Hand-over note after the visit to the model car brand

The customer sells mid-priced radio-controlled cars under its own name and has them made under contract. It needs a digital high-torque steering servo, fitted in new cars and sold as a spare, 50,000 a year. Cost matters, but a servo that fails in the first season costs the brand more. This is a middle-priced product.

**Performance at 6 V, on the customer's 20 mm arm**
- Push 32 N at stall (0.64 N m) and hold 1 kg for good (0.21 N m).
- Turn 60 degrees in 0.14 s, unloaded.
- Travel at least 80 degrees each way, and survive being driven past that by a bad signal.
- Free play at the output of 1 degree at most.
- Supply 4.8 to 6 V, drawing 9 W at most.

**Fit**
- The case drops into a 41 x 20.5 mm cut-out. A notch in the end nearer the output, 10 mm wide and 6 mm deep, takes the lead.
- Four grommet holes of 4.5 mm on 49.5 x 10 mm. The output axis lies on the long centre line, 10.6 mm from the middle of the pattern.
- From the underside of the mounting tabs: 18 mm of room above, 31 mm below. Length over the tabs up to 62 mm.
- Output: standard 25-tooth, 5.9 mm spline with a 2.6 mm self-tapping arm screw.
- Lead: three-way plug for 0.64 mm pins at 2.54 mm, supply in the middle. The receiver is 70 mm from the case. Command pulses are 1 to 2 ms at 50 Hz.
- Mass under 50 g. A flat on top for a brand label of at least 10 x 16 mm.

**Use**
Outdoors, in dust and damp air; no waterproof claim. The car's linkage has a spring saver for knocks. Owners must be able to change gears with one small screwdriver and no soldering.

**Maker**
A contract manufacturer with machining, plastics, sheet metal, die casting and electronics assembly, and the usual outside suppliers of castings, sintered parts, springs, rubber, motors, plating and standard hardware.

---

**What the arm does to the servo**

On a 20 mm arm, 32 N is 0.64 N m. Holding 1 kg takes 1 x 9.81 x 0.02 = 0.20 N m, inside the 0.21 asked for. The arm also pulls sideways on a spline that stands above its bearings, so the shaft and tabs see bending as well as torque. Sixty degrees in 0.14 s is 71 rpm.

**A motor in an 18 mm room**

A case of 40.4 x 20 mm leaves 0.3 mm at each end of the cut-out and 0.25 mm at each side. Walls of 1 mm leave a room of 38.4 x 18 mm. A brushed motor, 17 mm across and 15 mm long, fills that width when it stands upright with its pinion up. Laid down, it would need a right-angle mesh at 21,000 rpm, set in depth as well as centre distance. A brushless motor would last longer, but needs three half-bridges and rotor sensing, which a middle price doesn't call for.

The motor gives 3.9 mN m at 1.82 A. Through 204:1 at an assumed efficiency of 0.8, that is 3.9 x 204 x 0.8 = 0.64 N m. Speed is 21,000 / 204 = 103 rpm, or 0.097 s for 60 degrees once the motor is up to speed.

**Four meshes on two pins**

Three equal meshes would be 5.9:1 each. At module 0.65 the last wheel would be 38 mm across, in an 18 mm room. Four meshes work: 10:50, 10:53, 10:32 and 10:24. In a straight row their centres add up to 9 + 9.45 + 9.45 + 11.05 = 39 mm, longer than the room before any wheel radius is added. So the train folds back. Gears 1 and 3 share a centre pin, and gear 2 runs on an end pin.

The end pin lies only 0.45 mm from the motor's axis. It therefore stands on a turret over the motor pinion, and gear 2 is a hollow bell over the turret. The turret's side is scalloped so that gear 1 drops straight into mesh.

The centre pin is hardened steel, 1.5 mm. Taken as a central load on its 10.55 mm span, the last mesh's 90 N gives 90 x 10.55 / 4 / 0.331 = 717 MPa; the other meshes push near its ends and add little. A 1 mm pin would see 2,400 MPa.

**Teeth that must hold in damp air**

The last mesh carries 0.64 / 0.0078 = 82 N over 5.1 mm of face. I estimate 87 MPa at the tooth root, and 90 MPa in gear 2's wheel, both still to be tested. Damp glass-filled nylon breaks at 100 to 110 MPa. Module 0.5 at the same force and face would raise the stress to about 113 MPa, so I take 0.65.

This also sets the current limit. Unlimited, the motor gives 6.6 mN m, or 1.08 N m at the output. The teeth would reach about 147 MPa and break, so the limit must never fail to act.

Steel gears would end the worry. In the same shapes, though, 3 g of nylon becomes about 17 g, and the servo passes 50 g. The linkage's spring saver is there for knocks, so I add no clutch. It must yield between 32 N and 32 x 100 / 90 = 36 N, where damp teeth break; the customer has still to confirm its force.

The fast end differs. Gear 1 is an acetal wheel on a brass pinion, because only 0.4 mm remains between that pinion's tooth roots and its bore. The motor pinion is brass too.

**Output shaft, feedback and stops**

Two 6 x 10 x 3 ball bearings carry the output, 9.55 mm apart between centres. Arm and tooth loads together put up to 70 N on the upper one and 101 N on the lower. The two peaks come from opposite pulls: with 101 N on the lower, the upper carries 43 N. Plain bores at a friction of 0.2 would then lose 144 x 0.2 x 0.003 = 0.09 N m, about a seventh of the torque. The lower bearing sits inside the output wheel on a hollow journal, which saves height and lets the potentiometer's shaft through.

The potentiometer reads the output itself. Sensing the motor instead would leave all gear play outside the control loop. Its slit shaft springs into a tapered socket, so the feedback has no play.

The controller ends travel at 95 degrees. A lug on the wheel meets blocks in the cover at 100. Stall torque there is about 0.64 / 0.0061 = 105 N.

**Where the case splits**

There are three shells: cover, body and base. The tabs belong to the cover because the upper bearing does, so most of the arm's load reaches the car without crossing a seam. A 32 N side pull, 16 mm above the tabs' underside, puts 26 N on each hole. At the tab's root that is 26 x 4.55 / 6 = 20 MPa.

Four 2 x 30 mm screws pass through base and body and reach 8 mm into the cover, where they form their threads. Their heads stand 1.7 mm below the base.

**Tools for 50,000 a year**

Shells and the three nylon gears are injection moulded in PA6 with 30% glass. The shells have 1 mm walls, 1.2 mm roof, deck and floor, and mostly 0.6 degrees of draft. The gear teeth have no draft, so contact runs over the full face. Each moulded gear has three gates in sunk dimples, which keep the scars below the face. The brass pinions are turned and hobbed, and gear 1's acetal wheel is moulded round its own. The strain relief is moulded elastomer and the label is die-cut polyester film.

Moulded gear centres can be 0.06 mm out, so each mesh has 0.06 to 0.09 mm of backlash.

Motor, potentiometer, bearings, pins, screws and plug are bought.

**Board and lead**

One 0.8 mm board lies under the motor with its parts facing the base, where they have 2.5 mm of height. Motor tags and potentiometer legs go straight into it, so there are no loose wires inside but the lead. The flat three-core lead leaves at the lower seam through a soft relief pinched in a notch. About 80 mm of it lies outside the case.

**Building it and changing a gear**

Pins go into the body first. The motor, with its pinion on, comes from below and is screwed from above. Potentiometer, board and strain relief follow from below. Then gear 1, the output gear, gear 2 and gear 3 go down from above, and are greased. The cover, base and four screws close it.

Bearings are pressed on the bench by their outer rings. The inner rings slip on, so the cover lifts off by hand. An owner takes off the steering arm and removes four case screws to reach the gears, and the soldered parts stay in the body.

**Check against the brief**

The model below doesn't yet have the machined fits that the free play calls for, nor stronger gears, and they hold up its release.

- **Stall torque, 0.64 N m (32 N):** not shown; the sum only just reaches it, on an assumed efficiency, with no reserve; to be tested. Tooth margin is only 1.1 to 1.2 when damp, and a hard knock can still strip teeth.
- **First season:** not shown. Repeated loads break nylon well below 100 MPa, so its gears need wider teeth or a stronger material. Brush life is to be tested.
- **Holding 1 kg, 0.21 N m:** torque met by calculation, but not yet shown for good. A 15,000 rpm winding would take 0.46 A; this one, 1.4 times as fast, takes 0.46 x 1.4 = 0.64 A, which heats its 2.04 ohm with 0.84 W. The controller holds long loads to 0.7 A. Temperature is to be tested, and tooth creep at 90 x 0.21 / 0.64 = 30 MPa worked out.
- **Speed:** not shown; about 0.13 s before gear drag. Spinning up the 5 g rotor, 11.4 mm across, costs about 0.5 x 0.005 x 0.0057² x 2,199 / 0.0066 = 0.027 s. The current limits stretch the first 41% of the run-up from 0.014 to 0.019 s, so the turn takes 0.097 + 0.027 + 0.005 = 0.129 s. That leaves 0.011 s for gear drag, which is to be worked out and tested. A 15,000 rpm winding would need 0.136 s at full speed and the same 0.027 s to start, 0.16 s in all.
- **Travel:** met, 95 degrees each way. Surviving a bad signal is not shown. At 21,000 rpm the rotor carries 0.2 J, which stall torque takes 0.2 / 0.64 = 0.31 rad to absorb. Against the stops the teeth would strip first, so the controller must brake before them on any signal; that is to be tested.
- **Free play, 1 degree:** missed. The teeth alone give 0.8 degrees; with bores and journals I estimate 1.65. Less needs closer centres and bores than these moulds hold. The play lies inside the control loop, but the driver can feel it at the wheels. So the pin holes, journals and gear bores must be machined after moulding, which adds cost to every servo; the fits and backlash that give 1 degree are still to be worked out.
- **Supply, 9 W:** met at nominal values only. Full torque takes 1.82 A, which would be 10.9 W when the arm turns at full pulses, so the controller also caps the current from the supply at 1.45 A. That is 6 V x 1.45 A = 8.7 W, plus a little for the logic. Errors in current sensing may use up the 3% left; they must be worked out, and the cap set to suit. At stall the pulses are short and the winding takes only about 1.82² x 2.04 = 6.8 W, at 3.7 V, within a 4.8 V supply; the draw is to be tested.
- **Cut-out and lead notch:** met for the servo; the relief is 7.6 mm wide and stands out 5 mm. But the notch's sides run through the centres of the two mounting holes at that end, so the tray's screws there are still to be settled with the customer.
- **Holes, output position, spline, arm screw and plug:** met: 4.5 mm on 49.5 x 10 mm; 10.6 mm off the middle; 25 teeth, 5.9 mm; 2.2 mm pilot for the 2.6 mm screw; 2.54 mm pitch.
- **Command pulse:** to be tested with the controller's software.
- **Room:** met; 16 of 18 mm above the tabs' underside, 28 of 31 mm below, 56 of 62 mm over the tabs.
- **Lead:** met, about 80 mm for the 70 mm asked.
- **Mass:** met by estimate, 42 g of 50 g.
- **Label:** met, 11.2 x 17.8 mm.
- **Dust and damp:** to be tested. The seams have overlapping lips and the bearings shields, but nothing is sealed.
- **Gear change:** met, with one screwdriver and no soldering. The four gears above the deck are sold singly, the output gear with its lower bearing pressed in. The motor pinion is pressed onto a soldered motor and can't be changed alone. Its spare is a body with pins, motor, pinion, potentiometer, board and lead fitted, the lead with its relief and plug, at much of a new servo's cost. The owner moves the four gears, cover and base over to it.
- **Price:** not costed; due before release.

design.py (build123d, millimetres) builds the pieces and their assembly, and ends with product, the parts list, where each made piece names the folder of its shop programs. Its other words: bodies: what moves as one, the first standing still; joins: how the copies of a body hold; joints: a tree, each at 0 in the pose drawn; stops: copies that meet at the end of a range; couples: gears, screws, belts and cables; cables: drawn only; order: each copy with the way it comes from, and how far; show: about six seconds of the product at work; part_of: the larger machine; yearly: how many are made in a year; spec: the ratings, loads, sizes and flows of such a product; drives: what moves each axis; tools: tool points with their payload; tolerances: datums, sizes and fits that matter, by piece. Part 1 of 2:

FILE: design.py
"""Digital high-torque servo: brushed motor, four spur meshes, potentiometer feedback, three-piece nylon case."""

import math
from collections import namedtuple

from build123d import *


# Case. Heights in the cover, the body and the gears count from the top of the deck, which is the upper seam.
CASE_L, CASE_W, CORNER_R = 40.4, 20, 1.2
BASE_H, BODY_H, COVER_H = 2.6, 19.4, 13.8
WALL, PLATE, DRAFT = 1, 1.2, 0.6  # side walls; deck, roof and floor; degrees
ROOM_L, ROOM_W, INNER_R = CASE_L - 2 * WALL, CASE_W - 2 * WALL, 0.4
LIP_T, LIP_H, LIP_PLAY = 0.8, 0.9, 0.05  # the lips that set the shells to each other
LEAD_IN = 0.3  # chamfers for assembly
CRUSH, CRUSH_R = 0.1, 0.5  # interference across the crush ribs of a moulded seat, and their radius
SEAM_BREAK = 0.2  # chamfer that marks each seam

# Outside of the cover
FLAT_FRONT, FLAT_R, NOSE_SLOPE = -13, 4.5, 24
BACK_BEVEL, EDGE_R = 1.8, 0.4
BOSS_FOOT_D, BOSS_TOP_D, BOSS_H, BOSS_R, BOSS_HOLE_D = 14.6, 10.8, 1.5, 0.8, 6.4
GROOVE_W, GROOVE_DEPTH, PAD_D = 0.8, 0.4, 3.2
TAB_SPAN, TAB_W, TAB_Z, TAB_T, TAB_R, TAB_EDGE_R = 56, 18, 4.3, 2, 0.8, 0.25
MOUNT_PITCH, MOUNT_D = (49.5, 10), 4.5  # standard servo mounting, for rubber grommets
RIB_T, RIB_L, RIB_H, TAB_ROOT_R = 1.1, 4.6, 1.5, 0.5
LABEL_L, LABEL_W, LABEL_R, LABEL_T, LABEL_FRONT = 11.2, 17.8, (4, 0.5), 0.2, -12.6

# Gear train, 204 : 1, with 25 degree teeth and round roots. Shift, addendum, dedendum and the height of the root's arc are in modules;
# thinning is in mm, and the thinnings of a pair add up to its backlash. The roots of the two slow wheels are tangent to their flanks
Teeth = namedtuple("Teeth", "module count shift thinning addendum dedendum root", defaults=[0.25])
PRESSURE_ANGLE = 25
PINION_1 = PINION_2 = Teeth(0.3, 10, 0.15, 0.01, 1, 1.25)  # brass: on the motor, and in gear 1
WHEEL_1, WHEEL_2 = Teeth(0.3, 50, -0.15, 0.08, 0.95, 1.35), Teeth(0.3, 53, -0.15, 0.06, 1, 1.35)
PINION_3, WHEEL_3 = Teeth(0.45, 10, 0.2, 0.01, 1, 1.2), Teeth(0.45, 32, -0.2, 0.05, 1, 1.2, 0.38)
PINION_4, WHEEL_4 = Teeth(0.65, 10, 0.2, 0.02, 1, 1.2), Teeth(0.65, 24, -0.2, 0.05, 1, 1.15, 0.43)
OUTPUT_X = 10.6
CENTRE_X = OUTPUT_X - WHEEL_4.module * (PINION_4.count + WHEEL_4.count) / 2
END_X = CENTRE_X - WHEEL_3.module * (PINION_3.count + WHEEL_3.count) / 2
MOTOR_X = CENTRE_X - WHEEL_1.module * (PINION_1.count + WHEEL_1.count) / 2
FLOOR_Z, WELL_D, WELL_BAY = -1, 16, (14.8, 1.9)  # the well in the deck, for gear 1; width and corners of its bay for the motor's screws
PINION_Z = (-0.8, 1.2)
WHEEL_1_Z, WHEEL_2_Z, WHEEL_3_Z, WHEEL_4_Z = (-0.7, 0.3), (0.6, 2.1), (7.8, 11.25), (2, 7.5)
GEAR_1_TOP, END_PLAY = 2.4, 0.2
STUB_D = 3.1  # the teeth of gear 1's pinion are turned down to stubs, which key the wheel that is moulded round them
BELL_D, BELL_BORE, COLLAR_D = 9.4, 7.2, 5.8  # hollow hub of gear 2, and the collar under its pinion
DISH_D, DISH_DEPTH, RECESS_D = (7.8, 10.8), 1.6, 4  # cored web of gear 3, and the recess in its hub for the cover's boss
DIMPLE_D, DIMPLE_DEPTH, GATES = 1.4, 0.3, 3  # each moulded gear has its gates in a ring of dimples
GATE_R = {"first": 3.2, "second": 4.7, "third": 2.95, "output": 6.25}
PIN_D, CENTRE_PIN_L, END_PIN_L, END_PIN_Z, PIN_BOSS_D = 1.5, 14, 10, 2.8, 3.4
GEAR_BORE, BRASS_BORE, SOCKET_D = 1.54, 1.55, 1.53  # each pin is a push fit in the body, and is shut in by a blind socket of the cover

# Output
SPLINE_D, SPLINE_ROOT_D, SPLINE_TEETH, SPLINE_Z = 5.9, 5.3, 25, (15.9, 20.3)  # 25T standard servo spline
ARM_SCREW_D, ARM_SCREW_DEPTH = 2.2, 9  # pilot for the arm's 2.6 self-tapping screw
BEARING_BORE, BEARING_D, BEARING_W = 6, 10, 3  # MR106ZZ
INNER_RING_D, OUTER_RING_BORE, SHOULDER_D, RELIEF = 6.9, 8.8, 6.6, 0.2
LOWER_BEARING_Z, UPPER_BEARING_Z, SEAT_D = WHEEL_4_Z[0], 11.55, 12.4
SEAT_BORE = BEARING_D - 0.02  # the outer rings are pressed in; the crush ribs grip where the bore comes larger
JOURNAL_D = BEARING_BORE - 0.03  # the inner rings slip on
TRAVEL, OVERRUN = 95, 5  # degrees each way, and from there on to the stops
LUG_ANGLE, LUG_R, LUG_H = 30, 6.8, 3.5
STOP_T, STOP_R, STOP_Z = 2.2, 8, 8.6  # the stops bear the stall torque

# Motor and the turret over its pinion
MOTOR_D, MOTOR_L, MOTOR_Z, MOTOR_SHAFT_D = 17, 15, FLOOR_Z - PLATE, 1.5
KNURL_D, KNURL_ROOT_D, KNURL_RIDGES = 1.6, 1.51, 8
MOTOR_BOSS_D, MOTOR_BOSS_H, MOTOR_PILOT_D, ARMATURE_D, ARMATURE_Z = 4.5, 1.2, 4.52, 11.4, (-11, -3.5)
MOTOR_SCREW_Y, MOTOR_SCREW_D, MOTOR_SCREW_L, MOTOR_SCREW_HEAD, MOTOR_THREAD_L = 5.5, 1.6, 3, (3.2, 1.3), 2.4
MOTOR_TAG_Y, MOTOR_TAG = 5.6, (1.4, 0.3, 1.9)
TURRET_D, TURRET_DRAFT, TURRET_TOP = 6.8, 3, 4.6
WINDOW_H, SCALLOP_D = 1.6, 15.8
CRADLE_DEPTH = 11

# Potentiometer, with legs for the board and a slit shaft that springs into the output gear
POT_D, POT_H, POT_Z, POT_BUSH_D, POT_BUSH_H = 12, 4.5, -8, 4.6, 1.6
POT_SHAFT_D, POT_FLATS, POT_SHAFT_TOP, POT_SLIT = 3, 2.2, 9.2, (0.6, 7)
POT_EAR, POT_EAR_T, POT_SCREW_L = (-7.2, 4.6), 1.5, 6
POT_LEG_Y, POT_LEG_PITCH, POT_LEG_D, POT_LEG_L, POT_BLOCK = -6.8, 2, 0.6, 6.6, (6, 3)
JOURNAL_BORE, KEY_MOUTH = 3.6, POT_FLATS + 0.02

# Case screws: thread-forming 2 x 30 with pan heads, on which the servo stands
SCREW_PITCH, SCREW_D, SCREW_L, SCREW_POINT, HEAD_D, HEAD_H = (35.6, 15.2), 2, 30, 1.6, 3.8, 1.66
CLEAR_D, PILOT_D, PILOT_DEPTH, POST_D, COVER_POST_D = 2.3, 1.7, (10, 11.9), 4, 3.8

# Board, parts facing the base
BOARD_L, BOARD_W, BOARD_T, BOARD_R, BOARD_HOLE_D = 30.6, 17.4, 0.8, 1, 5
BOARD_Z = -BODY_H + LIP_H + END_PLAY
LEDGE_X, LEDGE_T, LEDGE_Y = (-0.5, 13), 1.2, 7.7
TAG_SLOT = (1.8, 0.7)
LEAD_PAD_X, LEAD_PAD_PITCH, LEAD_HOLE_D = 13.6, 2.2, 0.9
POT_PADS, POT_HOLE_D = [(OUTPUT_X + k * POT_LEG_PITCH, POT_LEG_Y) for k in (-1, 0, 1)], 0.9

# Lead, strain relief and plug
CORE_D = 1.2
NECK, NECK_DRAFT, FLANGE, FLANGE_T, TAIL_L = (5.8, 2.8), 5, (7.6, 4.4), 1, 4
NECK_SQUEEZE, LEAD_SQUEEZE = 0.3, 0.2  # the case pinches the neck, and the passage grips the lead
PLUG, PLUG_PITCH, PLUG_AT = (14, 7.9, 2.6), 2.54, (68, -40)  # three-way servo plug
LEAD_STRAIGHT = 50

SEAM_Z = HEAD_H + BASE_H
DECK_Z = SEAM_Z + BODY_H
ROOF_Z = COVER_H - PLATE
# Each pin's x, the face of its boss in the cover, and its upper end
PINS = [(CENTRE_X, WHEEL_3_Z[1] - DISH_DEPTH + END_PLAY, MOTOR_Z + CENTRE_PIN_L), (END_X, WHEEL_3_Z[1] + END_PLAY, END_PIN_Z + END_PIN_L)]
PASSAGE = (3 * CORE_D, CORE_D - LEAD_SQUEEZE)
UP = (Align.CENTER, Align.CENTER, Align.MIN)
DOWN = (Align.CENTER, Align.CENTER, Align.MAX)


def tan(degrees):
    return math.tan(math.radians(degrees))


def polar(radius, angle):
    return radius * math.cos(angle), radius * math.sin(angle)


def post(d, root, tip, draft=DRAFT):
    """A round boss or core pin, d across at height root, drafted toward height tip."""
    length = abs(tip - root)
    plane = Plane((0, 0, root), x_dir=(1, 0, 0), z_dir=(0, 0, tip - root))
    if not draft:
        return Solid.make_cylinder(d / 2, length, plane)
    return Solid.make_cone(d / 2, d / 2 - length * tan(draft), length, plane)


def rim(part, z, d):
    """The circular edge of part at height z whose diameter is nearest to d."""
    circles = [e for e in part.edges().filter_by(GeomType.CIRCLE) if e.is_closed and abs(e.center().Z - z) < 0.01]
    return min(circles, key=lambda e: abs(2 * e.radius - d))


def turned(*points):
    """The half section through (radius, height) points, to revolve about Z."""
    return Face(Wire.make_polygon([(r, 0, z) for r, z in points]))


def crush_ribs(z0, z1):
    """Six ribs along the seat of a bearing's outer ring."""
    with BuildPart() as ribs:
        with BuildSketch(Plane.XY.offset(z0)):
            with PolarLocations((BEARING_D - CRUSH) / 2 + CRUSH_R, 6, start_angle=30):
                Circle(CRUSH_R)
        extrude(amount=z1 - z0)
    return ribs.part


def tooth_outline(teeth, z, phase=0):
    """Involute teeth with round roots at height z; the first tooth stands phase pitches from +X."""
    module, count, shift, thinning, addendum, dedendum, root = teeth
    pitch_r, alpha, step = module * count / 2, math.radians(PRESSURE_ANGLE), 2 * math.pi / count
    base_r, tip_r, root_r = pitch_r * math.cos(alpha), pitch_r + module * (addendum + shift), pitch_r - module * (dedendum - shift)
    on_base = (math.pi / 2 + 2 * shift * math.tan(alpha) - thinning / module) / count + math.tan(alpha) - alpha
    foot, tip = (math.sqrt((r / base_r) ** 2 - 1) for r in (max(base_r, root_r + root * module), tip_r))
    parts = 4 if count < 30 else 2  # a flank is two arcs where it curves much, else one
    rolls = [math.sqrt(foot**2 + (tip**2 - foot**2) * (k / parts) ** 1.3) for k in range(parts + 1)]
    flank = [(base_r * math.hypot(1, roll), on_base - roll + math.atan(roll)) for roll in rolls]
    stations = [*[(r, -a) for r, a in flank], (tip_r, 0), *flank[::-1], (root_r, step / 2), (flank[0][0], step - flank[0][1])]
    edges = []
    for k in range(count):
        points = [(*polar(r, (k + phase) * step + a), z) for r, a in stations]
        edges += [Edge.make_three_point_arc(*points[i : i + 3]) for i in range(0, len(points) - 1, 2)]
    return Face(Wire(edges))


def gate_dimples(gear, z, way):
    """The dimples in a gear's face at height z, sunk along Z in that way (1 or -1), that keep the gates' scars under the face."""
    return [at * post(DIMPLE_D, z, z + way * DIMPLE_DEPTH, 10) for at in PolarLocations(GATE_R[gear], GATES).local_locations]


def spline_outline(z):
    half = math.pi / SPLINE_TEETH
    corners = [(SPLINE_ROOT_D, -0.8), (SPLINE_D, -0.25), (SPLINE_D, 0.25), (SPLINE_ROOT_D, 0.8)]
    return Face(Wire.make_polygon([(*polar(d / 2, (2 * k + part) * half), z) for k in range(SPLINE_TEETH) for d, part in corners]))


def roof_form(top):
    """All that lies under the cover's flat at height top and under the slopes that fall away from it."""
    depth = top + 1
    grow = depth / tan(NOSE_SLOPE)
    with BuildPart() as form:
        with BuildSketch(Plane.XY.offset(-1)) as foot:
            with Locations((FLAT_FRONT - grow, 0)):
                Rectangle(CASE_L + 2 * grow, CASE_W + 2 * grow, align=(Align.MIN, Align.CENTER))
            fillet(foot.vertices().group_by(Axis.X)[0], FLAT_R + grow)
        extrude(amount=depth, taper=90 - NOSE_SLOPE)
        inset = (COVER_H - top) * tan(22.5)
        split(bisect_by=Plane((CASE_L / 2 - BACK_BEVEL - inset, 0, top), z_dir=(1, 0, 1)), keep=Keep.BOTTOM)
    return form.part


def room_form(depth, post_d, roof=None):
    """The inside of a shell, less its four corner posts: open on z = 0 and closed at depth, or by a roof."""
    with BuildPart() as room:
        with BuildSketch():
            RectangleRounded(ROOM_L, ROOM_W, CORNER_R / 2)
        extrude(amount=depth, taper=DRAFT)
        if roof:
            add(roof, mode=Mode.INTERSECT)
        walls = [f for f in room.faces() if abs(f.normal_at().Z) < 0.1]
        fillet([e for f in walls for e in f.edges() if e.bounding_box().min.Z > depth / 2], INNER_R)
        root = post_d + 2 * depth * tan(DRAFT)
        with BuildSketch(Plane.XY.offset(depth)):
            with GridLocations(SCREW_PITCH[0] + root, SCREW_PITCH[1] + root, 2, 2):
                RectangleRounded(2 * root, 2 * root, root / 2)
        extrude(amount=-depth, taper=DRAFT, mode=Mode.SUBTRACT)
    return room.part


def lip_outline(z):
    """Four straight lips, between the corner posts."""
    with BuildSketch(Plane.XY.offset(z)) as lips:
        with GridLocations(0, ROOM_W - 2 * LIP_PLAY - LIP_T, 1, 2):
            Rectangle(SCREW_PITCH[0] - POST_D - 2 * LEAD_IN, LIP_T)
        with GridLocations(ROOM_L - 2 * LIP_PLAY - LIP_T, 0, 2, 1):
            Rectangle(LIP_T, SCREW_PITCH[1] - POST_D - 2 * LEAD_IN)
    return lips.sketch


def lips(z):
    """The lips on a seam at height z, with a lead-in on their outer edges."""
    with BuildPart() as ring:
        extrude(lip_outline(z), LIP_H)
        top = ring.edges().group_by(Axis.Z)[-1]
        chamfer([e for e in top if abs(e.center().X) > ROOM_L / 2 - 2 * LIP_PLAY or abs(e.center().Y) > ROOM_W / 2 - 2 * LIP_PLAY], LEAD_IN)
    return ring.part


def notch(length, oversize=0):
    """The notch in the seam, and with oversize the strain relief's neck: along X, drafted both ways from the seam."""
    half, high = (NECK[0] + oversize) / 2, (NECK[1] + oversize) / 2
    narrow = half - high * tan(NECK_DRAFT)
    with BuildPart() as neck:
        with BuildSketch(Plane.YZ.offset(-WALL)):
            Polygon((half, 0), (narrow, high), (-narrow, high), (-half, 0), (-narrow, -high), (narrow, -high), align=None)
        extrude(amount=length)
    return neck.part


def well_outline(z, grow=0):
    """The well in the deck: round under gear 1, with a bay for the motor's screws."""
    width, corner = WELL_BAY[0] + 2 * grow, WELL_BAY[1] + grow
    with BuildSketch(Plane.XY.offset(z)) as well:
        with Locations((CENTRE_X, 0)):
            Circle(WELL_D / 2 + grow)
        with Locations((MOTOR_X - corner, 0)):
            RectangleRounded(CENTRE_X - MOTOR_X + corner, width, corner, align=(Align.MIN, Align.CENTER))
    return well.sketch


def scallop():
    """The way by which gear 1 comes down its pin, past the turret; where it opens the window, the mould shuts at 3 degrees."""
    low, high = SCALLOP_D / 2, SCALLOP_D / 2 + (WINDOW_H - FLOOR_Z) * tan(TURRET_DRAFT)
    with BuildPart() as way:
        revolve(turned((0, FLOOR_Z), (low, FLOOR_Z), (high, WINDOW_H), (high + (TURRET_TOP - WINDOW_H) * tan(DRAFT), TURRET_TOP), (0, TURRET_TOP)), Axis.Z)
    return Pos(CENTRE_X, 0) * way.part


def make_gear_cover():
    with BuildPart() as cover:
        # Shell, widest at the tabs' underside, where the mould parts
        with BuildSketch(Plane.XY.offset(TAB_Z)) as widest:
            RectangleRounded(CASE_L, CASE_W, CORNER_R)
        extrude(amount=COVER_H, taper=DRAFT)
        extrude(widest.sketch, -TAB_Z, taper=DRAFT)
        add(roof_form(COVER_H), mode=Mode.INTERSECT)
        walls = [f for f in cover.faces() if abs(f.normal_at().Z) < 0.1]
        fillet([e for f in walls for e in f.edges() if e.bounding_box().min.Z > TAB_Z + TAB_T], EDGE_R)
        chamfer(cover.edges().group_by(Axis.Z)[0], SEAM_BREAK)

        # Mounting tabs, each with a rib between its holes
        with BuildPart() as tabs:
            with BuildSketch(Plane.XY.offset(TAB_Z)):
                RectangleRounded(TAB_SPAN, TAB_W, TAB_R)
            extrude(amount=TAB_T, taper=1)
            fillet(tabs.edges().group_by(Axis.Z)[-1], TAB_EDGE_R)
        with BuildSketch(Plane.XZ):
            with Locations((0, TAB_Z + TAB_T)):
                half = CASE_L / 2 - (TAB_T + TAB_ROOT_R) * tan(DRAFT)
                Rectangle(2 * (half + TAB_ROOT_R), TAB_ROOT_R, align=(Align.CENTER, Align.MIN))
                with Locations((0, TAB_ROOT_R)), GridLocations(2 * (half + TAB_ROOT_R), 0, 2, 1):
                    Circle(TAB_ROOT_R, mode=Mode.SUBTRACT)
        extrude(amount=TAB_W / 2 - EDGE_R, both=True)
        with BuildSketch(Plane.XZ):
            with Locations((0, TAB_Z + TAB_T)):
                Trapezoid(CASE_L + 2 * RIB_L, RIB_H, math.degrees(math.atan2(RIB_H, RIB_L + LEAD_IN)), align=(Align.CENTER, Align.MIN))
        extrude(amount=RIB_T / 2, both=True)
        with GridLocations(*MOUNT_PITCH, 2, 2):
            add(post(MOUNT_D, TAB_Z + TAB_T, TAB_Z, 1), mode=Mode.SUBTRACT)

        # Output boss, and the groove that runs round the centre pin's pad
        with Locations((OUTPUT_X, 0, COVER_H)):
            Cone(BOSS_FOOT_D / 2, BOSS_TOP_D / 2, BOSS_H, align=UP)
        fillet(rim(cover.part, COVER_H + BOSS_H, BOSS_TOP_D), BOSS_R)
        with BuildSketch(Plane.XY.offset(COVER_H - GROOVE_DEPTH)):
            with Locations((CENTRE_X, 0)):
                Circle(PAD_D / 2 + GROOVE_W)
                Rectangle(CASE_W, CASE_W, align=(Align.MAX, Align.CENTER), mode=Mode.SUBTRACT)
            with Locations((CENTRE_X - GROOVE_W / 4, 0)):
                Rectangle(GROOVE_W, CASE_W)
            with Locations((CENTRE_X, 0)):
                Circle(PAD_D / 2, mode=Mode.SUBTRACT)
        extrude(amount=GROOVE_DEPTH, mode=Mode.SUBTRACT)

        # Gear room
        add(room_form(COVER_H, COVER_POST_D, roof_form(ROOF_Z)), mode=Mode.SUBTRACT)

        # Bearing housing, pin bosses and the two travel stops
        with Locations((OUTPUT_X, 0)):
            add(post(SEAT_D, COVER_H - GROOVE_DEPTH, UPPER_BEARING_Z))
        for x, mouth, _ in PINS:
            with Locations((x, 0)):
                add(post(PIN_BOSS_D, ROOF_Z, mouth))
        with BuildSketch(Plane.XY.offset(ROOF_Z)):
            with Locations((OUTPUT_X, 0)):
                for side, edge in ((1, Align.MIN), (-1, Align.MAX)):
                    for length, thickness in ((STOP_R, STOP_T), (CASE_W, PLATE)):  # the block, and its tie to the wall
                        Rectangle(length, thickness, rotation=side * (TRAVEL + OVERRUN + LUG_ANGLE / 2), align=(Align.MIN, edge))
            Rectangle(ROOM_L, ROOM_W + WALL / 2, mode=Mode.INTERSECT)
        extrude(amount=STOP_Z - ROOF_Z, taper=DRAFT)

        # Bearing seat: its shoulder touches the outer ring only
        seat, seat_top = SEAT_BORE / 2, UPPER_BEARING_Z + BEARING_W
        with BuildPart(mode=Mode.PRIVATE) as bore:
            revolve(turned((0, WHEEL_4_Z[1]), (seat + LEAD_IN + 0.1, WHEEL_4_Z[1]), (seat + LEAD_IN, UPPER_BEARING_Z), (seat, UPPER_BEARING_Z + LEAD_IN),
                           (seat, seat_top), (OUTER_RING_BORE / 2, seat_top), (BOSS_HOLE_D / 2, seat_top + 0.15), (BOSS_HOLE_D / 2, COVER_H + BOSS_H),
                           (0, COVER_H + BOSS_H)), Axis.Z)
        with Locations((OUTPUT_X, 0)):
            add(bore.part, mode=Mode.SUBTRACT)
            add(crush_ribs(UPPER_BEARING_Z + LEAD_IN, seat_top))

        # Pin sockets and pilot holes for the case screws
        for x, mouth, pin_top in PINS:
            with Locations(Location((x, 0, mouth), (180, 0, 0))):
                CounterSinkHole(SOCKET_D / 2, SOCKET_D / 2 + LEAD_IN, pin_top + END_PLAY - mouth, 90)
        for end, depth in zip((-1, 1), PILOT_DEPTH):
            with Locations((end * SCREW_PITCH[0] / 2, 0)), GridLocations(0, SCREW_PITCH[1], 1, 2):
                add(post(PILOT_D, 0, depth, 0.5), mode=Mode.SUBTRACT)
                Cone(PILOT_D / 2 + LEAD_IN, PILOT_D / 2 - LEAD_IN, 4 * LEAD_IN, align=UP, mode=Mode.SUBTRACT)
    return cover.part


def make_body():
    with BuildPart() as body:
        # Shell with its deck, open below
        with BuildSketch(Plane.XY.offset(-BODY_H)):
            RectangleRounded(CASE_L, CASE_W, CORNER_R)
        extrude(amount=BODY_H, taper=DRAFT)
        with Locations((0, 0, -BODY_H)):
            add(room_form(BODY_H - PLATE, POST_D), mode=Mode.SUBTRACT)
        add(lips(0))
        with Locations((END_X, 0)):
            Box(BELL_BORE, CASE_W, LIP_H, align=UP, mode=Mode.SUBTRACT)  # gear 2 passes here

        # Under the deck: motor cradle, floor of the well, on which the motor seats, board ledges, potentiometer seat
        with BuildSketch(Plane.XY.offset(-PLATE)):
            with Locations((MOTOR_X, 0)):
                Circle(MOTOR_D / 2 + END_PLAY + PLATE)
            with Locations((MOTOR_X + MOTOR_SCREW_Y, 0)):
                Rectangle(CASE_L, CASE_L, align=(Align.MAX, Align.CENTER), mode=Mode.SUBTRACT)
                Rectangle(PLATE, ROOM_W + WALL / 2, align=(Align.MAX, Align.CENTER))
            with Locations((MOTOR_X, 0)):
                Circle(MOTOR_D / 2 + END_PLAY, mode=Mode.SUBTRACT)
        extrude(amount=PLATE - CRADLE_DEPTH, taper=DRAFT)
        extrude(well_outline(-PLATE, WALL), MOTOR_Z + PLATE)
        with Locations((END_X, 0)):
            add(post(TURRET_D + WALL, -PLATE, MOTOR_Z, 0))
        with BuildSketch(Plane.XY.offset(-PLATE)):
            with Locations(*[(x, 0) for x in LEDGE_X]):
                Rectangle(LEDGE_T, ROOM_W + WALL / 2)
            Rectangle(CASE_L, 2 * LEDGE_Y, mode=Mode.SUBTRACT)
        extrude(amount=BOARD_Z + BOARD_T + PLATE, taper=DRAFT)
        with Locations((OUTPUT_X, 0)):
            add(post(POT_BUSH_D + 2 * WALL, -PLATE, POT_Z))
            with Locations(POT_EAR):
                add(post(POST_D, -PLATE, POT_Z))

        # On the deck: the well, journal of the lower bearing, thrust boss of gear 1
        extrude(well_outline(0), FLOOR_Z, mode=Mode.SUBTRACT)
        with BuildSketch():
            with Locations((OUTPUT_X, 0)):
                Circle(INNER_RING_D / 2)
            with Locations((OUTPUT_X - SHOULDER_D / 4, 0)):
                Rectangle(CASE_W, CASE_W, align=(Align.MAX, Align.CENTER), mode=Mode.SUBTRACT)  # gear 1 passes here
        extrude(amount=LOWER_BEARING_Z)
        with Locations((OUTPUT_X, 0)):
            Cylinder(JOURNAL_D / 2, LOWER_BEARING_Z + BEARING_W - RELIEF, align=UP)
        chamfer(body.edges().group_by(Axis.Z)[-1], LEAD_IN)
        with Locations((CENTRE_X, 0)):
            add(post(PIN_BOSS_D, FLOOR_Z, WHEEL_1_Z[0], 0))

        # Turret of gear 2. Its side is scalloped, so that gear 1 drops straight into mesh with the motor's pinion
        with BuildPart():
            with Locations((END_X, 0)):
                add(post(TURRET_D, FLOOR_Z, END_PIN_Z, TURRET_DRAFT))
                add(post(PIN_BOSS_D + WALL / 2, END_PIN_Z, TURRET_TOP, TURRET_DRAFT))
            add(scallop(), mode=Mode.SUBTRACT)

        # Motor pilot, a whole ring in the floor, and the pinion's room over it
        with Locations((MOTOR_X, 0)):
            add(post(MOTOR_PILOT_D, MOTOR_Z, FLOOR_Z, 0), mode=Mode.SUBTRACT)
            add(post(MOTOR_PILOT_D + 2 * LEAD_IN, MOTOR_Z, MOTOR_Z + 2 * LEAD_IN, 45), mode=Mode.SUBTRACT)
            add(post(MOTOR_PILOT_D, FLOOR_Z, WINDOW_H), mode=Mode.SUBTRACT)

        # Holes
        with Locations((MOTOR_X, MOTOR_SCREW_Y), (MOTOR_X, -MOTOR_SCREW_Y)):
            add(post(MOTOR_SCREW_D + 0.2, FLOOR_Z, MOTOR_Z, 0), mode=Mode.SUBTRACT)
        for x, mouth, floor in ((CENTRE_X, WHEEL_1_Z[0], MOTOR_Z), (END_X, TURRET_TOP, END_PIN_Z)):
            with Locations((x, 0, mouth)):
                CounterSinkHole(PIN_D / 2, PIN_D / 2 + RELIEF, mouth - floor, 90)
        with Locations((OUTPUT_X, 0)):
            add(post(POT_BUSH_D + 0.1, POT_Z, POT_Z + POT_BUSH_H + RELIEF, 0), mode=Mode.SUBTRACT)
            add(post(JOURNAL_BORE, POT_Z, LOWER_BEARING_Z + BEARING_W), mode=Mode.SUBTRACT)
            with Locations(POT_EAR):
                add(post(PILOT_D, POT_Z, MOTOR_Z, 0.5), mode=Mode.SUBTRACT)
        with GridLocations(*SCREW_PITCH, 2, 2):
            for end in (0, -BODY_H):
                add(post(CLEAR_D + 0.1, end, -BODY_H / 2, 0.5), mode=Mode.SUBTRACT)
        with Locations((CASE_L / 2 - WALL, 0, -BODY_H)):
            add(notch(3 * WALL), mode=Mode.SUBTRACT)
    return body.part


def make_base():
    """Its origin is on the lower seam."""
    with BuildPart() as base:
        with BuildSketch():
            RectangleRounded(CASE_L, CASE_W, CORNER_R)
        extrude(amount=-BASE_H, taper=1)
        fillet(base.edges().group_by(Axis.Z)[0], EDGE_R)
        chamfer(base.edges().group_by(Axis.Z)[-1], SEAM_BREAK)
        with BuildPart(mode=Mode.SUBTRACT) as dish:
            Box(ROOM_L - 2 * (LIP_PLAY + LIP_T), ROOM_W - 2 * (LIP_PLAY + LIP_T), BASE_H - PLATE, align=DOWN)
            fillet(dish.edges().group_by(Axis.Z)[0], INNER_R)
            with GridLocations(*SCREW_PITCH, 2, 2):
                Cylinder(POST_D / 2, BASE_H, align=DOWN, mode=Mode.SUBTRACT)
        add(lips(0))

        # Notch for the strain relief, and room for its inner flange
        with Locations((CASE_L / 2 - WALL, 0, 0)):
            add(notch(3 * WALL), mode=Mode.SUBTRACT)
        with Locations((ROOM_L / 2, 0, PLATE - BASE_H)):
            Box(2 * FLANGE_T, FLANGE[0] + RELIEF, BASE_H, align=(Align.MAX, Align.CENTER, Align.MIN), mode=Mode.SUBTRACT)
        with GridLocations(*SCREW_PITCH, 2, 2):
            add(post(CLEAR_D, 0, -BASE_H), mode=Mode.SUBTRACT)
    return base.part


def make_label():
    with BuildPart() as label:
        with BuildSketch() as film:
            Rectangle(LABEL_L, LABEL_W, align=(Align.MIN, Align.CENTER))
            fillet(film.vertices().group_by(Axis.X)[0], LABEL_R[0])
            fillet(film.vertices().group_by(Axis.X)[-1], LABEL_R[1])
        extrude(amount=LABEL_T)
    return label.part


def gear_bore(d, z):
    """The bore of a gear, with a lead-in for the pin in its face at height z, which looks down."""
    with BuildPart() as bore:
        revolve(turned((0, z), (d / 2 + RELIEF, z), (d / 2, z + RELIEF), (d / 2, COVER_H), (0, COVER_H)), Axis.Z)
    return bore.part


def make_motor_pinion():
    with BuildPart() as gear:
        extrude(tooth_outline(PINION_1, PINION_Z[0]), PINION_Z[1] - PINION_Z[0])
        add(gear_bore(MOTOR_SHAFT_D, PINION_Z[0]), mode=Mode.SUBTRACT)
    return gear.part


def make_first_pinion():
    with BuildPart() as gear:
        extrude(tooth_outline(PINION_2, WHEEL_1_Z[0]), GEAR_1_TOP - WHEEL_1_Z[0])
        with BuildSketch(Plane.XY.offset(WHEEL_1_Z[0])):
            Circle(STUB_D)
            Circle(STUB_D / 2, mode=Mode.SUBTRACT)
        extrude(amount=WHEEL_1_Z[1] - WHEEL_1_Z[0], mode=Mode.SUBTRACT)
        add(gear_bore(BRASS_BORE, WHEEL_1_Z[0]), mode=Mode.SUBTRACT)
    return gear.part


def make_first_gear():
    """The wheel, which is moulded round the stubs of its brass pinion."""
    with BuildPart() as gear:
        with BuildSketch(Plane.XY.offset(WHEEL_1_Z[0])):
            add(tooth_outline(PINION_2, 0))
            Circle(STUB_D / 2, mode=Mode.INTERSECT)
        stubs = extrude(amount=WHEEL_1_Z[1] - WHEEL_1_Z[0], mode=Mode.PRIVATE)
        extrude(tooth_outline(WHEEL_1, WHEEL_1_Z[0], 0.5), WHEEL_1_Z[1] - WHEEL_1_Z[0])
        add([stubs, *gate_dimples("first", WHEEL_1_Z[0], 1)], mode=Mode.SUBTRACT)
    return gear.part


def make_second_gear():
    bell_top = TURRET_TOP + PLATE
    with BuildPart() as gear:
        extrude(tooth_outline(WHEEL_2, WHEEL_2_Z[0], 0.5), WHEEL_2_Z[1] - WHEEL_2_Z[0])
        add(post(BELL_D, WHEEL_2_Z[1], bell_top, TURRET_DRAFT))
        fillet(gear.edges().group_by(Axis.Z)[-1], WALL)
        add(post(COLLAR_D, bell_top, WHEEL_4_Z[1], 1))
        extrude(tooth_outline(PINION_3, WHEEL_4_Z[1], 0.5), WHEEL_3_Z[1] - WHEEL_4_Z[1])
        add(post(BELL_BORE, WHEEL_2_Z[0], TURRET_TOP, TURRET_DRAFT), mode=Mode.SUBTRACT)
        fillet([rim(gear.part, WHEEL_2_Z[1], BELL_D), rim(gear.part, TURRET_TOP, BELL_BORE), rim(gear.part, bell_top, COLLAR_D)], INNER_R)
        add([gear_bore(GEAR_BORE, TURRET_TOP), *gate_dimples("second", WHEEL_2_Z[0], 1)], mode=Mode.SUBTRACT)
    return gear.part


def make_third_gear():
    top = WHEEL_3_Z[1]
    with BuildPart() as gear:
        extrude(tooth_outline(WHEEL_3, WHEEL_3_Z[0]), top - WHEEL_3_Z[0])
        extrude(tooth_outline(PINION_4, GEAR_1_TOP, 0.5), WHEEL_3_Z[0] - GEAR_1_TOP)
        with BuildSketch(Plane.XZ) as dish:
            with Locations((sum(DISH_D) / 4, top)):
                Trapezoid((DISH_D[1] - DISH_D[0]) / 2, DISH_DEPTH, 80, rotation=180, align=(Align.CENTER, Align.MIN))
            fillet(dish.vertices().group_by(Axis.Y)[0], INNER_R)
        revolve(axis=Axis.Z, mode=Mode.SUBTRACT)
        add(post(RECESS_D, top, top - DISH_DEPTH, TURRET_DRAFT), mode=Mode.SUBTRACT)
        add([gear_bore(GEAR_BORE, GEAR_1_TOP), *gate_dimples("third", top, -1)], mode=Mode.SUBTRACT)
    return gear.part


def make_output_gear():
    shaft, seat, spline, top = JOURNAL_D / 2, SEAT_BORE / 2, SPLINE_D / 2, SPLINE_Z[1]
    seat_top = LOWER_BEARING_Z + BEARING_W
    web = seat_top + 2 * RELIEF
    with BuildPart() as gear:
        # Spline, with a lead-in for the arm and the upper bearing
        extrude(spline_outline(SPLINE_Z[0]), top - SPLINE_Z[0], taper=DRAFT)
        revolve(turned((spline - 0.5, top), (shaft, top - 0.55), (shaft, top)), Axis.Z, mode=Mode.SUBTRACT)

        # Shaft, whose shoulder stands the end play under the upper bearing, and wheel
        shoulder, seat_end = UPPER_BEARING_Z - END_PLAY, UPPER_BEARING_Z + BEARING_W
        revolve(turned((0, WHEEL_4_Z[1]), (SHOULDER_D / 2 + (shoulder - WHEEL_4_Z[1]) * tan(DRAFT), WHEEL_4_Z[1]), (SHOULDER_D / 2, shoulder), (shaft, shoulder),
                       (shaft, seat_end), (spline + 0.01, SPLINE_Z[0]), (0, SPLINE_Z[0])), Axis.Z)
        extrude(tooth_outline(WHEEL_4, WHEEL_4_Z[0]), WHEEL_4_Z[1] - WHEEL_4_Z[0])
        fillet(rim(gear.part, WHEEL_4_Z[1], SHOULDER_D), RELIEF)

        # Travel stop lug
        with BuildSketch(Plane.XY.offset(WHEEL_4_Z[1])):
            Polygon((0, 0), *[polar(2 * LUG_R, math.radians(side * LUG_ANGLE / 2)) for side in (-1, 1)], align=None)
            Circle(LUG_R, mode=Mode.INTERSECT)
            Circle(shaft, mode=Mode.SUBTRACT)
        extrude(amount=LUG_H, taper=DRAFT)

        # Lower bearing seat, whose shoulder touches the outer ring only
        revolve(turned((0, LOWER_BEARING_Z), (seat + LEAD_IN, LOWER_BEARING_Z), (seat, LOWER_BEARING_Z + LEAD_IN), (seat, seat_top),
                       (OUTER_RING_BORE / 2, seat_top), (OUTER_RING_BORE / 2 - RELIEF, web), (0, web)), Axis.Z, mode=Mode.SUBTRACT)
        add(crush_ribs(LOWER_BEARING_Z + LEAD_IN, seat_top))
        add(gate_dimples("output", WHEEL_4_Z[0], 1), mode=Mode.SUBTRACT)

        # Oblong socket for the potentiometer. Its draft closes the tip of the slit shaft, which leaves the feedback no play
        for grow, depth, draft in ((0, POT_SHAFT_TOP + 2 * RELIEF - web, DRAFT), (LEAD_IN, 2 * LEAD_IN, 45)):
            with BuildSketch(Plane.XY.offset(web)):
                Circle(POT_SHAFT_D / 2 + 0.1 + grow)
                Rectangle(KEY_MOUTH + 2 * grow, BEARING_BORE, mode=Mode.INTERSECT)
            extrude(amount=depth, taper=draft, mode=Mode.SUBTRACT)

        # The arm screw's hole
        add(post(ARM_SCREW_D, top, top - ARM_SCREW_DEPTH, 0.5), mode=Mode.SUBTRACT)
        with Locations((0, 0, top)):
            Cone(ARM_SCREW_D / 2 - LEAD_IN, ARM_SCREW_D / 2 + LEAD_IN, 4 * LEAD_IN, align=DOWN, mode=Mode.SUBTRACT)
    return gear.part


def make_strain_relief():
    """Its origin is on the lead's axis, in the outer face of the case."""
    with BuildPart() as relief:
        add(notch(WALL, NECK_SQUEEZE))
        with BuildSketch(Plane.YZ):
            RectangleRounded(*FLANGE, 0.5)
        extrude(amount=FLANGE_T)
        with BuildSketch(Plane.YZ.offset(FLANGE_T)):
            RectangleRounded(NECK[0], NECK[1] + 0.4, 1)
        extrude(amount=TAIL_L, taper=4)
        with BuildSketch(Plane.YZ.offset(-WALL)):
            with Locations((0, -NECK[1] / 2)):
                RectangleRounded(FLANGE[0], (FLANGE[1] + NECK[1]) / 2, 0.5, align=(Align.CENTER, Align.MIN))
        extrude(amount=-FLANGE_T)
        with BuildSketch(Plane.YZ):
            SlotOverall(*PASSAGE)
        extrude(amount=2 * TAIL_L, both=True, mode=Mode.SUBTRACT)
    return relief.part


def make_control_board():
    """The parts stand on its top face, which is turned toward the base; so its y is the product's -y."""
    with BuildPart() as board:
        with BuildSketch():
            RectangleRounded(BOARD_L, BOARD_W, BOARD_R)
            with Locations((MOTOR_X, 0)):
                Circle(BOARD_HOLE_D / 2, mode=Mode.SUBTRACT)
                with GridLocations(0, 2 * MOTOR_TAG_Y, 1, 2):
                    SlotOverall(*TAG_SLOT, mode=Mode.SUBTRACT)
            with Locations((LEAD_PAD_X, 0)):
                with GridLocations(0, LEAD_PAD_PITCH, 1, 3):
                    Circle(LEAD_HOLE_D / 2, mode=Mode.SUBTRACT)
            with Locations(*[(x, -y) for x, y in POT_PADS]):
                Circle(POT_HOLE_D / 2, mode=Mode.SUBTRACT)
        extrude(amount=BOARD_T)
    return board.part


# Bought parts


def make_motor():
    """Can, magnets and brush cap; the front face is on z = 0."""
    with BuildPart() as can:
        Cylinder(MOTOR_D / 2, MOTOR_L, align=DOWN)
        fillet(can.edges().group_by(Axis.Z)[-1], 0.6)
        with Locations((0, 0, -MOTOR_L - MOTOR_BOSS_H)):
            Cylinder(MOTOR_BOSS_D / 2, MOTOR_L + 2 * MOTOR_BOSS_H, align=UP)
        chamfer(can.edges().group_by(Axis.Z)[-1], RELIEF)
        add(post(ARMATURE_D + 0.6, ARMATURE_Z[1] + WALL, WALL - MOTOR_L, 0), mode=Mode.SUBTRACT)
        add(post(MOTOR_SHAFT_D + 0.04, MOTOR_BOSS_H, -MOTOR_L - MOTOR_BOSS_H / 2, 0), mode=Mode.SUBTRACT)
        with GridLocations(0, 2 * MOTOR_SCREW_Y, 1, 2):
            Cylinder(MOTOR_SCREW_D / 2, MOTOR_THREAD_L, align=DOWN, mode=Mode.SUBTRACT)
        with Locations((0, MOTOR_TAG_Y, -MOTOR_L), (0, -MOTOR_TAG_Y, -MOTOR_L)):
            Box(*MOTOR_TAG, align=DOWN)
    return can.part


def make_motor_rotor():
    """Three-pole armature, commutator, and shaft with a straight knurl for the pinion."""
    with BuildPart() as rotor:
        with BuildSketch(Plane.XY.offset(ARMATURE_Z[0])):
            Circle(ARMATURE_D / 2)
            with PolarLocations(ARMATURE_D / 2, 3):
                Rectangle(ARMATURE_D / 2, WALL, mode=Mode.SUBTRACT)
        extrude(amount=ARMATURE_Z[1] - ARMATURE_Z[0])
        add(post(3, ARMATURE_Z[1] + WALL - 0.1, WALL + 0.1 - MOTOR_L, 0))
        add(post(MOTOR_SHAFT_D, PINION_Z[0] - MOTOR_Z, -MOTOR_L - MOTOR_BOSS_H / 3, 0))
        add(post(KNURL_ROOT_D, PINION_Z[0] - MOTOR_Z, PINION_Z[1] - MOTOR_Z, 0))
        chamfer(rotor.edges().group_by(Axis.Z)[-1], RELIEF)
        with BuildSketch(Plane.XY.offset(PINION_Z[0] - MOTOR_Z + LEAD_IN)):
            with PolarLocations(KNURL_D / 2 - RELIEF, KNURL_RIDGES):
                RegularPolygon(RELIEF, 3)
        extrude(amount=PINION_Z[1] - PINION_Z[0] - 2 * LEAD_IN)
    return rotor.part


def make_potentiometer():
    """Its front face is on z = 0."""
    with BuildPart() as case:
        Cylinder(POT_D / 2, POT_H, align=DOWN)
        Cylinder(POT_BUSH_D / 2, POT_BUSH_H, align=UP)
        chamfer(case.edges().group_by(Axis.Z)[-1], RELIEF)
        with BuildSketch():
            SlotCenterPoint((POT_EAR[0] / 2, POT_EAR[1] / 2), POT_EAR, POST_D)
            with Locations(POT_EAR):
                Circle(CLEAR_D / 2, mode=Mode.SUBTRACT)
        extrude(amount=-POT_EAR_T)
        with Locations((0, POT_LEG_Y - POT_LEG_D, 0)):
            Box(*POT_BLOCK, POT_H, align=(Align.CENTER, Align.MIN, Align.MAX))
        add(post(POT_SHAFT_D + 0.04, POT_BUSH_H, -WALL, 0), mode=Mode.SUBTRACT)
        add(post(POT_D - 2 * WALL, -WALL, WALL - POT_H, 0), mode=Mode.SUBTRACT)
        with Locations((0, POT_LEG_Y, -POT_H)), GridLocations(POT_LEG_PITCH, 0, 3, 1):
            Cylinder(POT_LEG_D / 2, POT_LEG_L, align=DOWN)
        chamfer(case.edges().group_by(Axis.Z)[0], RELIEF)
    return case.part


def make_potentiometer_shaft():
    """Shaft with two flats and a slit between them, and the wiper's carrier."""
    top = POT_SHAFT_TOP - POT_Z
    with BuildPart() as shaft:
        add(post(POT_SHAFT_D, -POT_H / 2, top, 0))
        with Locations((0, 0, top)):
            with GridLocations(POT_FLATS + WALL, 0, 2, 1):
                Box(WALL, POT_SHAFT_D, POT_SHAFT_TOP - LOWER_BEARING_Z - BEARING_W, align=DOWN, mode=Mode.SUBTRACT)
        chamfer(shaft.edges().group_by(Axis.Z)[-1], LEAD_IN)
        with Locations((0, 0, top)):
            Box(POT_SLIT[0], 2 * POT_SHAFT_D, POT_SLIT[1], align=DOWN, mode=Mode.SUBTRACT)
        add(post(POT_D - 3 * WALL, -WALL - 0.05, WALL + 0.05 - POT_H, 0))
    return shaft.part


def bearing_ring(bore, outside):
    with BuildPart() as ring:
        Cylinder(outside / 2, BEARING_W, align=UP)
        Hole(bore / 2)
        chamfer(ring.edges().filter_by(GeomType.CIRCLE), 0.1)
    return ring.part


def make_bearing_inner_ring():
    return bearing_ring(BEARING_BORE, INNER_RING_D)


def make_bearing_outer_ring():
    """With the balls and shields."""
    with BuildPart() as ring:
        add(bearing_ring(OUTER_RING_BORE, BEARING_D))
        with Locations((0, 0, LEAD_IN)):
            Cylinder(OUTER_RING_BORE / 2 + RELIEF, BEARING_W - 2 * LEAD_IN, align=UP)
        Hole(INNER_RING_D / 2 + 0.02)
    return ring.part


def dowel(length):
    with BuildPart() as pin:
        Cylinder(PIN_D / 2, length, align=UP)
        chamfer(pin.edges().filter_by(GeomType.CIRCLE), 0.15)
    return pin.part


def make_centre_pin():
    return dowel(CENTRE_PIN_L)


def make_end_pin():
    return dowel(END_PIN_L)


def pan_screw(d, length, head_d, head_h, point):
    """A pan-head screw with a cross recess; point is the length of its tapered tip."""
    with BuildPart() as screw:
        revolve(turned((0, -length), (d / 2 - point / 2, -length), (d / 2, point - length), (d / 2, 0), (head_d / 2, 0), (head_d / 2, head_h), (0, head_h)), Axis.Z)
        fillet(screw.edges().group_by(Axis.Z)[-1], head_h / 2)
        with BuildSketch(Plane.XY.offset(head_h)):
            Rectangle(d, d / 4)
            Rectangle(d / 4, d)
        extrude(amount=-0.6 * head_h, mode=Mode.SUBTRACT)
    return screw.part


def make_case_screw():
    return pan_screw(SCREW_D, SCREW_L, HEAD_D, HEAD_H, SCREW_POINT)


def make_potentiometer_screw():
    return pan_screw(SCREW_D, POT_SCREW_L, HEAD_D, HEAD_H, SCREW_POINT)


def make_motor_screw():
    return pan_screw(MOTOR_SCREW_D, MOTOR_SCREW_L, *MOTOR_SCREW_HEAD, RELIEF)


def make_plug():
    """The wires enter at x = 0; two bevelled edges key it in the receiver."""
    with BuildPart() as plug:
        Box(*PLUG, align=(Align.MIN, Align.CENTER, Align.MIN))
        chamfer(plug.edges().filter_by(Axis.X).group_by(Axis.Z)[0], 0.6)
        with Locations((0, 0, PLUG[2] / 2)):
            with GridLocations(0, PLUG_PITCH, 1, 3):
                Box(PLUG[0] - WALL, 1.6, 1.6, align=(Align.MIN, Align.CENTER, Align.CENTER), mode=Mode.SUBTRACT)
                Box(2 * PLUG[0], 0.9, 0.9, mode=Mode.SUBTRACT)
        with Locations((PLUG[0] * 0.7, 0, PLUG[2])):
            with GridLocations(0, PLUG_PITCH, 1, 3):
                Box(2.5, 1.4, 2 * WALL, mode=Mode.SUBTRACT)  # latch windows
    return plug.part


def make_plug_contact():
    """Crimp socket for a 0.64 square pin."""
    with BuildPart() as contact:
        with BuildSketch(Plane.YZ):
            Rectangle(1.6, 1.6)
            Rectangle(0.7, 0.7, mode=Mode.SUBTRACT)
        extrude(amount=PLUG[0] - 3 * WALL)
    return contact.part


def lead_core(k, finish):
    """Core k (1, 0, -1) of the flat lead, from its pad on the board to its contact in the plug."""
    flat, fan, bend = k * CORE_D, k * PLUG_PITCH, PLUG_AT[0] - LEAD_STRAIGHT
    along, across = [1, 0, 0], [0, -1, 0]
    return {"d": CORE_D, "finish": finish, "through": [
        ["case", [LEAD_PAD_X, k * LEAD_PAD_PITCH, DECK_Z + BOARD_Z - CORE_D / 2], along],
        ["case", [ROOM_L / 2 - FLANGE_T, flat, SEAM_Z], along],
        ["case", [CASE_L / 2 + FLANGE_T + TAIL_L, flat, SEAM_Z], along],
        ["case", [LEAD_STRAIGHT, flat, SEAM_Z], along],
        ["case", [PLUG_AT[0] + flat, -bend, PLUG[2]], across],
        ["case", [PLUG_AT[0] + flat, PLUG_AT[1] + 10, PLUG[2] / 2], across],
        ["case", [PLUG_AT[0] + fan, PLUG_AT[1], PLUG[2] / 2], across],
        ["case", [PLUG_AT[0] + fan, PLUG_AT[1] - 2 * WALL, PLUG[2] / 2], across]]}

if __name__ == "__main__":
    deck = Location((0, 0, DECK_Z))
    output, centre, end, motor = (deck * Location((x, 0, 0)) for x in (OUTPUT_X, CENTRE_X, END_X, MOTOR_X))
    plug = Location((*PLUG_AT, 0), (0, 0, -90))
    inner_ring, outer_ring, contact = make_bearing_inner_ring(), make_bearing_outer_ring(), make_plug_contact()
    case_screw, motor_screw = make_case_screw(), make_motor_screw()
    assembly = Compound(children=[
        deck * make_body(),  # Body-1
        deck * make_gear_cover(),  # Gear cover-1
        Location((0, 0, SEAM_Z)) * make_base(),  # Base-1
        deck * Location((LABEL_FRONT, 0, COVER_H)) * make_label(),  # Label-1
        output * make_output_gear(),  # Output gear-1
        centre * make_third_gear(),  # Third gear-1
        end * make_second_gear(),  # Second gear-1
        centre * make_first_gear(),  # First gear-1
        centre * make_first_pinion(),  # First pinion-1
        motor * make_motor_pinion(),  # Motor pinion-1
        centre * Location((0, 0, MOTOR_Z)) * make_centre_pin(),  # Centre pin-1
        end * Location((0, 0, END_PIN_Z)) * make_end_pin(),  # End pin-1
        *[output * Location((0, 0, z)) * inner_ring for z in (LOWER_BEARING_Z, UPPER_BEARING_Z)],  # Bearing inner ring
        *[output * Location((0, 0, z)) * outer_ring for z in (LOWER_BEARING_Z, UPPER_BEARING_Z)],  # Bearing outer ring
        motor * Location((0, 0, MOTOR_Z)) * make_motor(),  # Motor-1
        motor * Location((0, 0, MOTOR_Z)) * make_motor_rotor(),  # Motor rotor-1
        *[motor * Location((0, y, FLOOR_Z)) * motor_screw for y in (MOTOR_SCREW_Y, -MOTOR_SCREW_Y)],  # Motor screw, thread lock
        output * Location((0, 0, POT_Z)) * make_potentiometer(),  # Potentiometer-1
        output * Location((0, 0, POT_Z)) * make_potentiometer_shaft(),  # Potentiometer shaft-1
        output * Location((*POT_EAR, POT_Z - POT_EAR_T), (180, 0, 0)) * make_potentiometer_screw(),  # Potentiometer screw-1
        deck * Location((0, 0, BOARD_Z + BOARD_T), (180, 0, 0)) * make_control_board(),  # Control board-1
        Location((CASE_L / 2, 0, SEAM_Z)) * make_strain_relief(),  # Strain relief-1
        *[place * Location((0, 0, HEAD_H), (180, 0, 0)) * case_screw for place in GridLocations(*SCREW_PITCH, 2, 2)],  # Case screw
        plug * make_plug(),  # Plug-1
        *[plug * Location((2 * WALL, k * PLUG_PITCH, PLUG[2] / 2)) * contact for k in (1, 0, -1)],  # Plug contact
    ])

MOTOR = "brushed DC servo motor 17 x 15, 6 V, 21000 rpm, 6.6 mN m and 2.9 A at stall, knurled shaft 1.5"
POTENTIOMETER = "servo potentiometer 12 mm, 5k linear, 220 deg, slit shaft 3 with two flats, 3 board legs at 2"
BEARING = "ball bearing MR106ZZ 6 x 10 x 3"
SERVO_PLUG = "servo plug, 3 crimp sockets at 2.54, keyed, 3 A"
ABOVE, BELOW = [0, 0, 1], [0, 0, -1]
BORE_BAND, JOURNAL_BAND, PILOT_BAND = [-0.025, 0.04], [-0.05, 0.03], [-0.02, 0.06]  # as moulded, no gear, inner ring or motor comes tight
CENTRES = 0.12  # position zone of the gear centres

product = {
    "name": "Digital high-torque servo",
    "yearly": 50000,
    "part_of": "radio-controlled car",
    "pieces": {
        "Body": {"folder": "body", "material": "PA6-GF30", "finish": "#2b2a2d plastic"},
        "Gear cover": {"folder": "gear_cover", "material": "PA6-GF30", "finish": "#2b2a2d plastic"},
        "Base": {"folder": "base", "material": "PA6-GF30", "finish": "#2b2a2d plastic"},
        "Label": {"folder": "label", "material": "PET", "finish": "#3a72b8 plastic"},
        "Output gear": {"folder": "output_gear", "material": "PA6-GF30", "finish": "#18181a plastic"},
        "Third gear": {"folder": "third_gear", "material": "PA6-GF30", "finish": "#e4e0d2 plastic"},
        "Second gear": {"folder": "second_gear", "material": "PA6-GF30", "finish": "#e4e0d2 plastic"},
        "First gear": {"folder": "first_gear", "material": "acetal (POM)", "finish": "white plastic"},
        "First pinion": {"folder": "first_pinion", "material": "brass C360", "finish": "brass"},
        "Motor pinion": {"folder": "motor_pinion", "material": "brass C360", "finish": "brass"},
        "Strain relief": {"folder": "strain_relief", "material": "TPE", "finish": "black rubber"},
        "Control board": {"folder": "control_board", "material": "FR4", "finish": "green plastic"},
        "Centre pin": {"bought": "hardened dowel pin 1.5 m6 x 14, steel, ISO 8734", "material": "hardened steel", "finish": "steel", "grams": 0.19},
        "End pin": {"bought": "hardened dowel pin 1.5 m6 x 10, steel, ISO 8734", "material": "hardened steel", "finish": "steel", "grams": 0.14},
        "Bearing inner ring": {"bought": BEARING, "material": "bearing steel", "finish": "steel", "grams": 0.2},
        "Bearing outer ring": {"bought": BEARING, "material": "bearing steel", "finish": "steel", "grams": 0.5},
        "Motor": {"bought": MOTOR, "material": "steel", "finish": "zinc steel", "grams": 12, "threads": [
            {"male": False, "d": MOTOR_SCREW_D, "pitch": 0.35, "from": [0, y, 0], "to": [0, y, -MOTOR_THREAD_L]} for y in (MOTOR_SCREW_Y, -MOTOR_SCREW_Y)]},
        "Motor rotor": {"bought": MOTOR, "material": "steel", "finish": "copper", "grams": 5},
        "Motor screw, thread lock": {"bought": "ISO7045 M1.6x3"},
        "Potentiometer": {"bought": POTENTIOMETER, "material": "PBT", "finish": "#2f6b4f plastic", "grams": 0.9},
        "Potentiometer shaft": {"bought": POTENTIOMETER, "material": "brass", "finish": "brass", "grams": 0.9},
        "Potentiometer screw": {"bought": "TAPPING 2x6"},
        "Case screw": {"bought": "TAPPING 2x30", "finish": "blackened steel"},
        "Plug": {"bought": SERVO_PLUG, "material": "nylon", "finish": "black plastic", "grams": 0.3},
        "Plug contact": {"bought": SERVO_PLUG, "material": "phosphor bronze", "finish": "gold", "grams": 0.08},
    },
    "bodies": {
        "case": ["Body-1"],
        "output": ["Output gear-1", "Potentiometer shaft-1", "Bearing outer ring-1", "Bearing inner ring-2"],
        "third gear": ["Third gear-1"],
        "second gear": ["Second gear-1"],
        "first gear": ["First gear-1", "First pinion-1"],
        "rotor": ["Motor rotor-1", "Motor pinion-1"],
    },
    "joins": [
        # The motor's pinion is pressed onto a knurl, the outer rings onto crush ribs; the potentiometer's slit shaft springs in with 2 N
        ["Motor pinion-1", "Motor rotor-1", "press"],
        ["First gear-1", "First pinion-1", "overmould"],
        ["Bearing outer ring-1", "Output gear-1", "press"],
        ["Bearing outer ring-2", "Gear cover-1", "press"],
        ["Potentiometer shaft-1", "Output gear-1", "press"],
        ["Control board-1", "Motor-1", "solder"],
        ["Control board-1", "Potentiometer-1", "solder"],
        ["Label-1", "Gear cover-1", "glue"],
    ],
    "joints": [
        {"name": "output", "type": "hinge", "on": "case", "moves": "output", "at": [OUTPUT_X, 0, DECK_Z + UPPER_BEARING_Z], "axis": ABOVE, "range": [-TRAVEL, TRAVEL]},
        {"name": "third gear", "type": "hinge", "on": "case", "moves": "third gear", "at": [CENTRE_X, 0, DECK_Z + WHEEL_3_Z[0]], "axis": ABOVE},
        {"name": "second gear", "type": "hinge", "on": "case", "moves": "second gear", "at": [END_X, 0, DECK_Z + WHEEL_3_Z[0]], "axis": ABOVE},
        {"name": "first gear", "type": "hinge", "on": "case", "moves": "first gear", "at": [CENTRE_X, 0, DECK_Z + WHEEL_1_Z[1]], "axis": ABOVE},
        {"name": "rotor", "type": "hinge", "on": "case", "moves": "rotor", "at": [MOTOR_X, 0, DECK_Z + MOTOR_Z], "axis": ABOVE},
    ],
    "stops": [{"joint": "output", "at": side * (TRAVEL + OVERRUN), "between": ["Output gear-1", "Gear cover-1"]} for side in (-1, 1)],
    "couples": [
        {"follows": "third gear", "drive": "output", "ratio": -WHEEL_4.count / PINION_4.count, "between": ["Third gear-1", "Output gear-1"]},
        {"follows": "second gear", "drive": "third gear", "ratio": -WHEEL_3.count / PINION_3.count, "between": ["Second gear-1", "Third gear-1"]},
        {"follows": "first gear", "drive": "second gear", "ratio": -WHEEL_2.count / PINION_2.count, "between": ["First pinion-1", "Second gear-1"]},
        {"follows": "rotor", "drive": "first gear", "ratio": -WHEEL_1.count / PINION_1.count, "between": ["Motor pinion-1", "First gear-1"]},
    ],
    # At the current limit of 1.82 A the motor gives 3.9 mN m: x 204 x 0.8 efficiency = 0.64 N m. The rated third of it takes a smooth
    # 0.64 A, or 0.84 W in the winding. 21000 rpm / 204 = 0.097 s for 60 degrees, or 0.13 s with the start
    "drives": [{"joint": "output", "by": ["Motor-1", "Motor rotor-1"], "rated": 0.21, "peak": 0.64, "speed": 428, "brake": False}],
    "tools": [{"on": "Output gear-1", "at": [OUTPUT_X, 0, DECK_Z + SPLINE_Z[1]], "payload_kg": 1}],
    # Rails: VBAT, 4.8 to 6 V and 1.5 A at most, from the receiver through plug (3 A) and lead (red, brown) to J1; +3V3, 10 mA, from U2.
    # Motor: bridge Q1 to Q4 (5 A), pulsed at 20 kHz, with shunt R12 in its return; the tags are soldered into the board at M1.
    # Potentiometer: +3V3, wiper and ground by its three legs at RV1, read by U1. Command pulse: orange core to J1 and U1.
    # There is no brake or stop button: the receiver's switch cuts VBAT.
    # U1's comparator ends each pulse at 1.82 A. Its program holds the mean current through R12, which is the motor's draw, to 1.45 A,
    # brakes to rest inside the travel, and after 3 s over 0.7 A in the winding holds the current to that.
    "cables": [lead_core(1, "#4a2a20 plastic"), lead_core(0, "#d81e1e plastic"), lead_core(-1, "#f07830 plastic")],
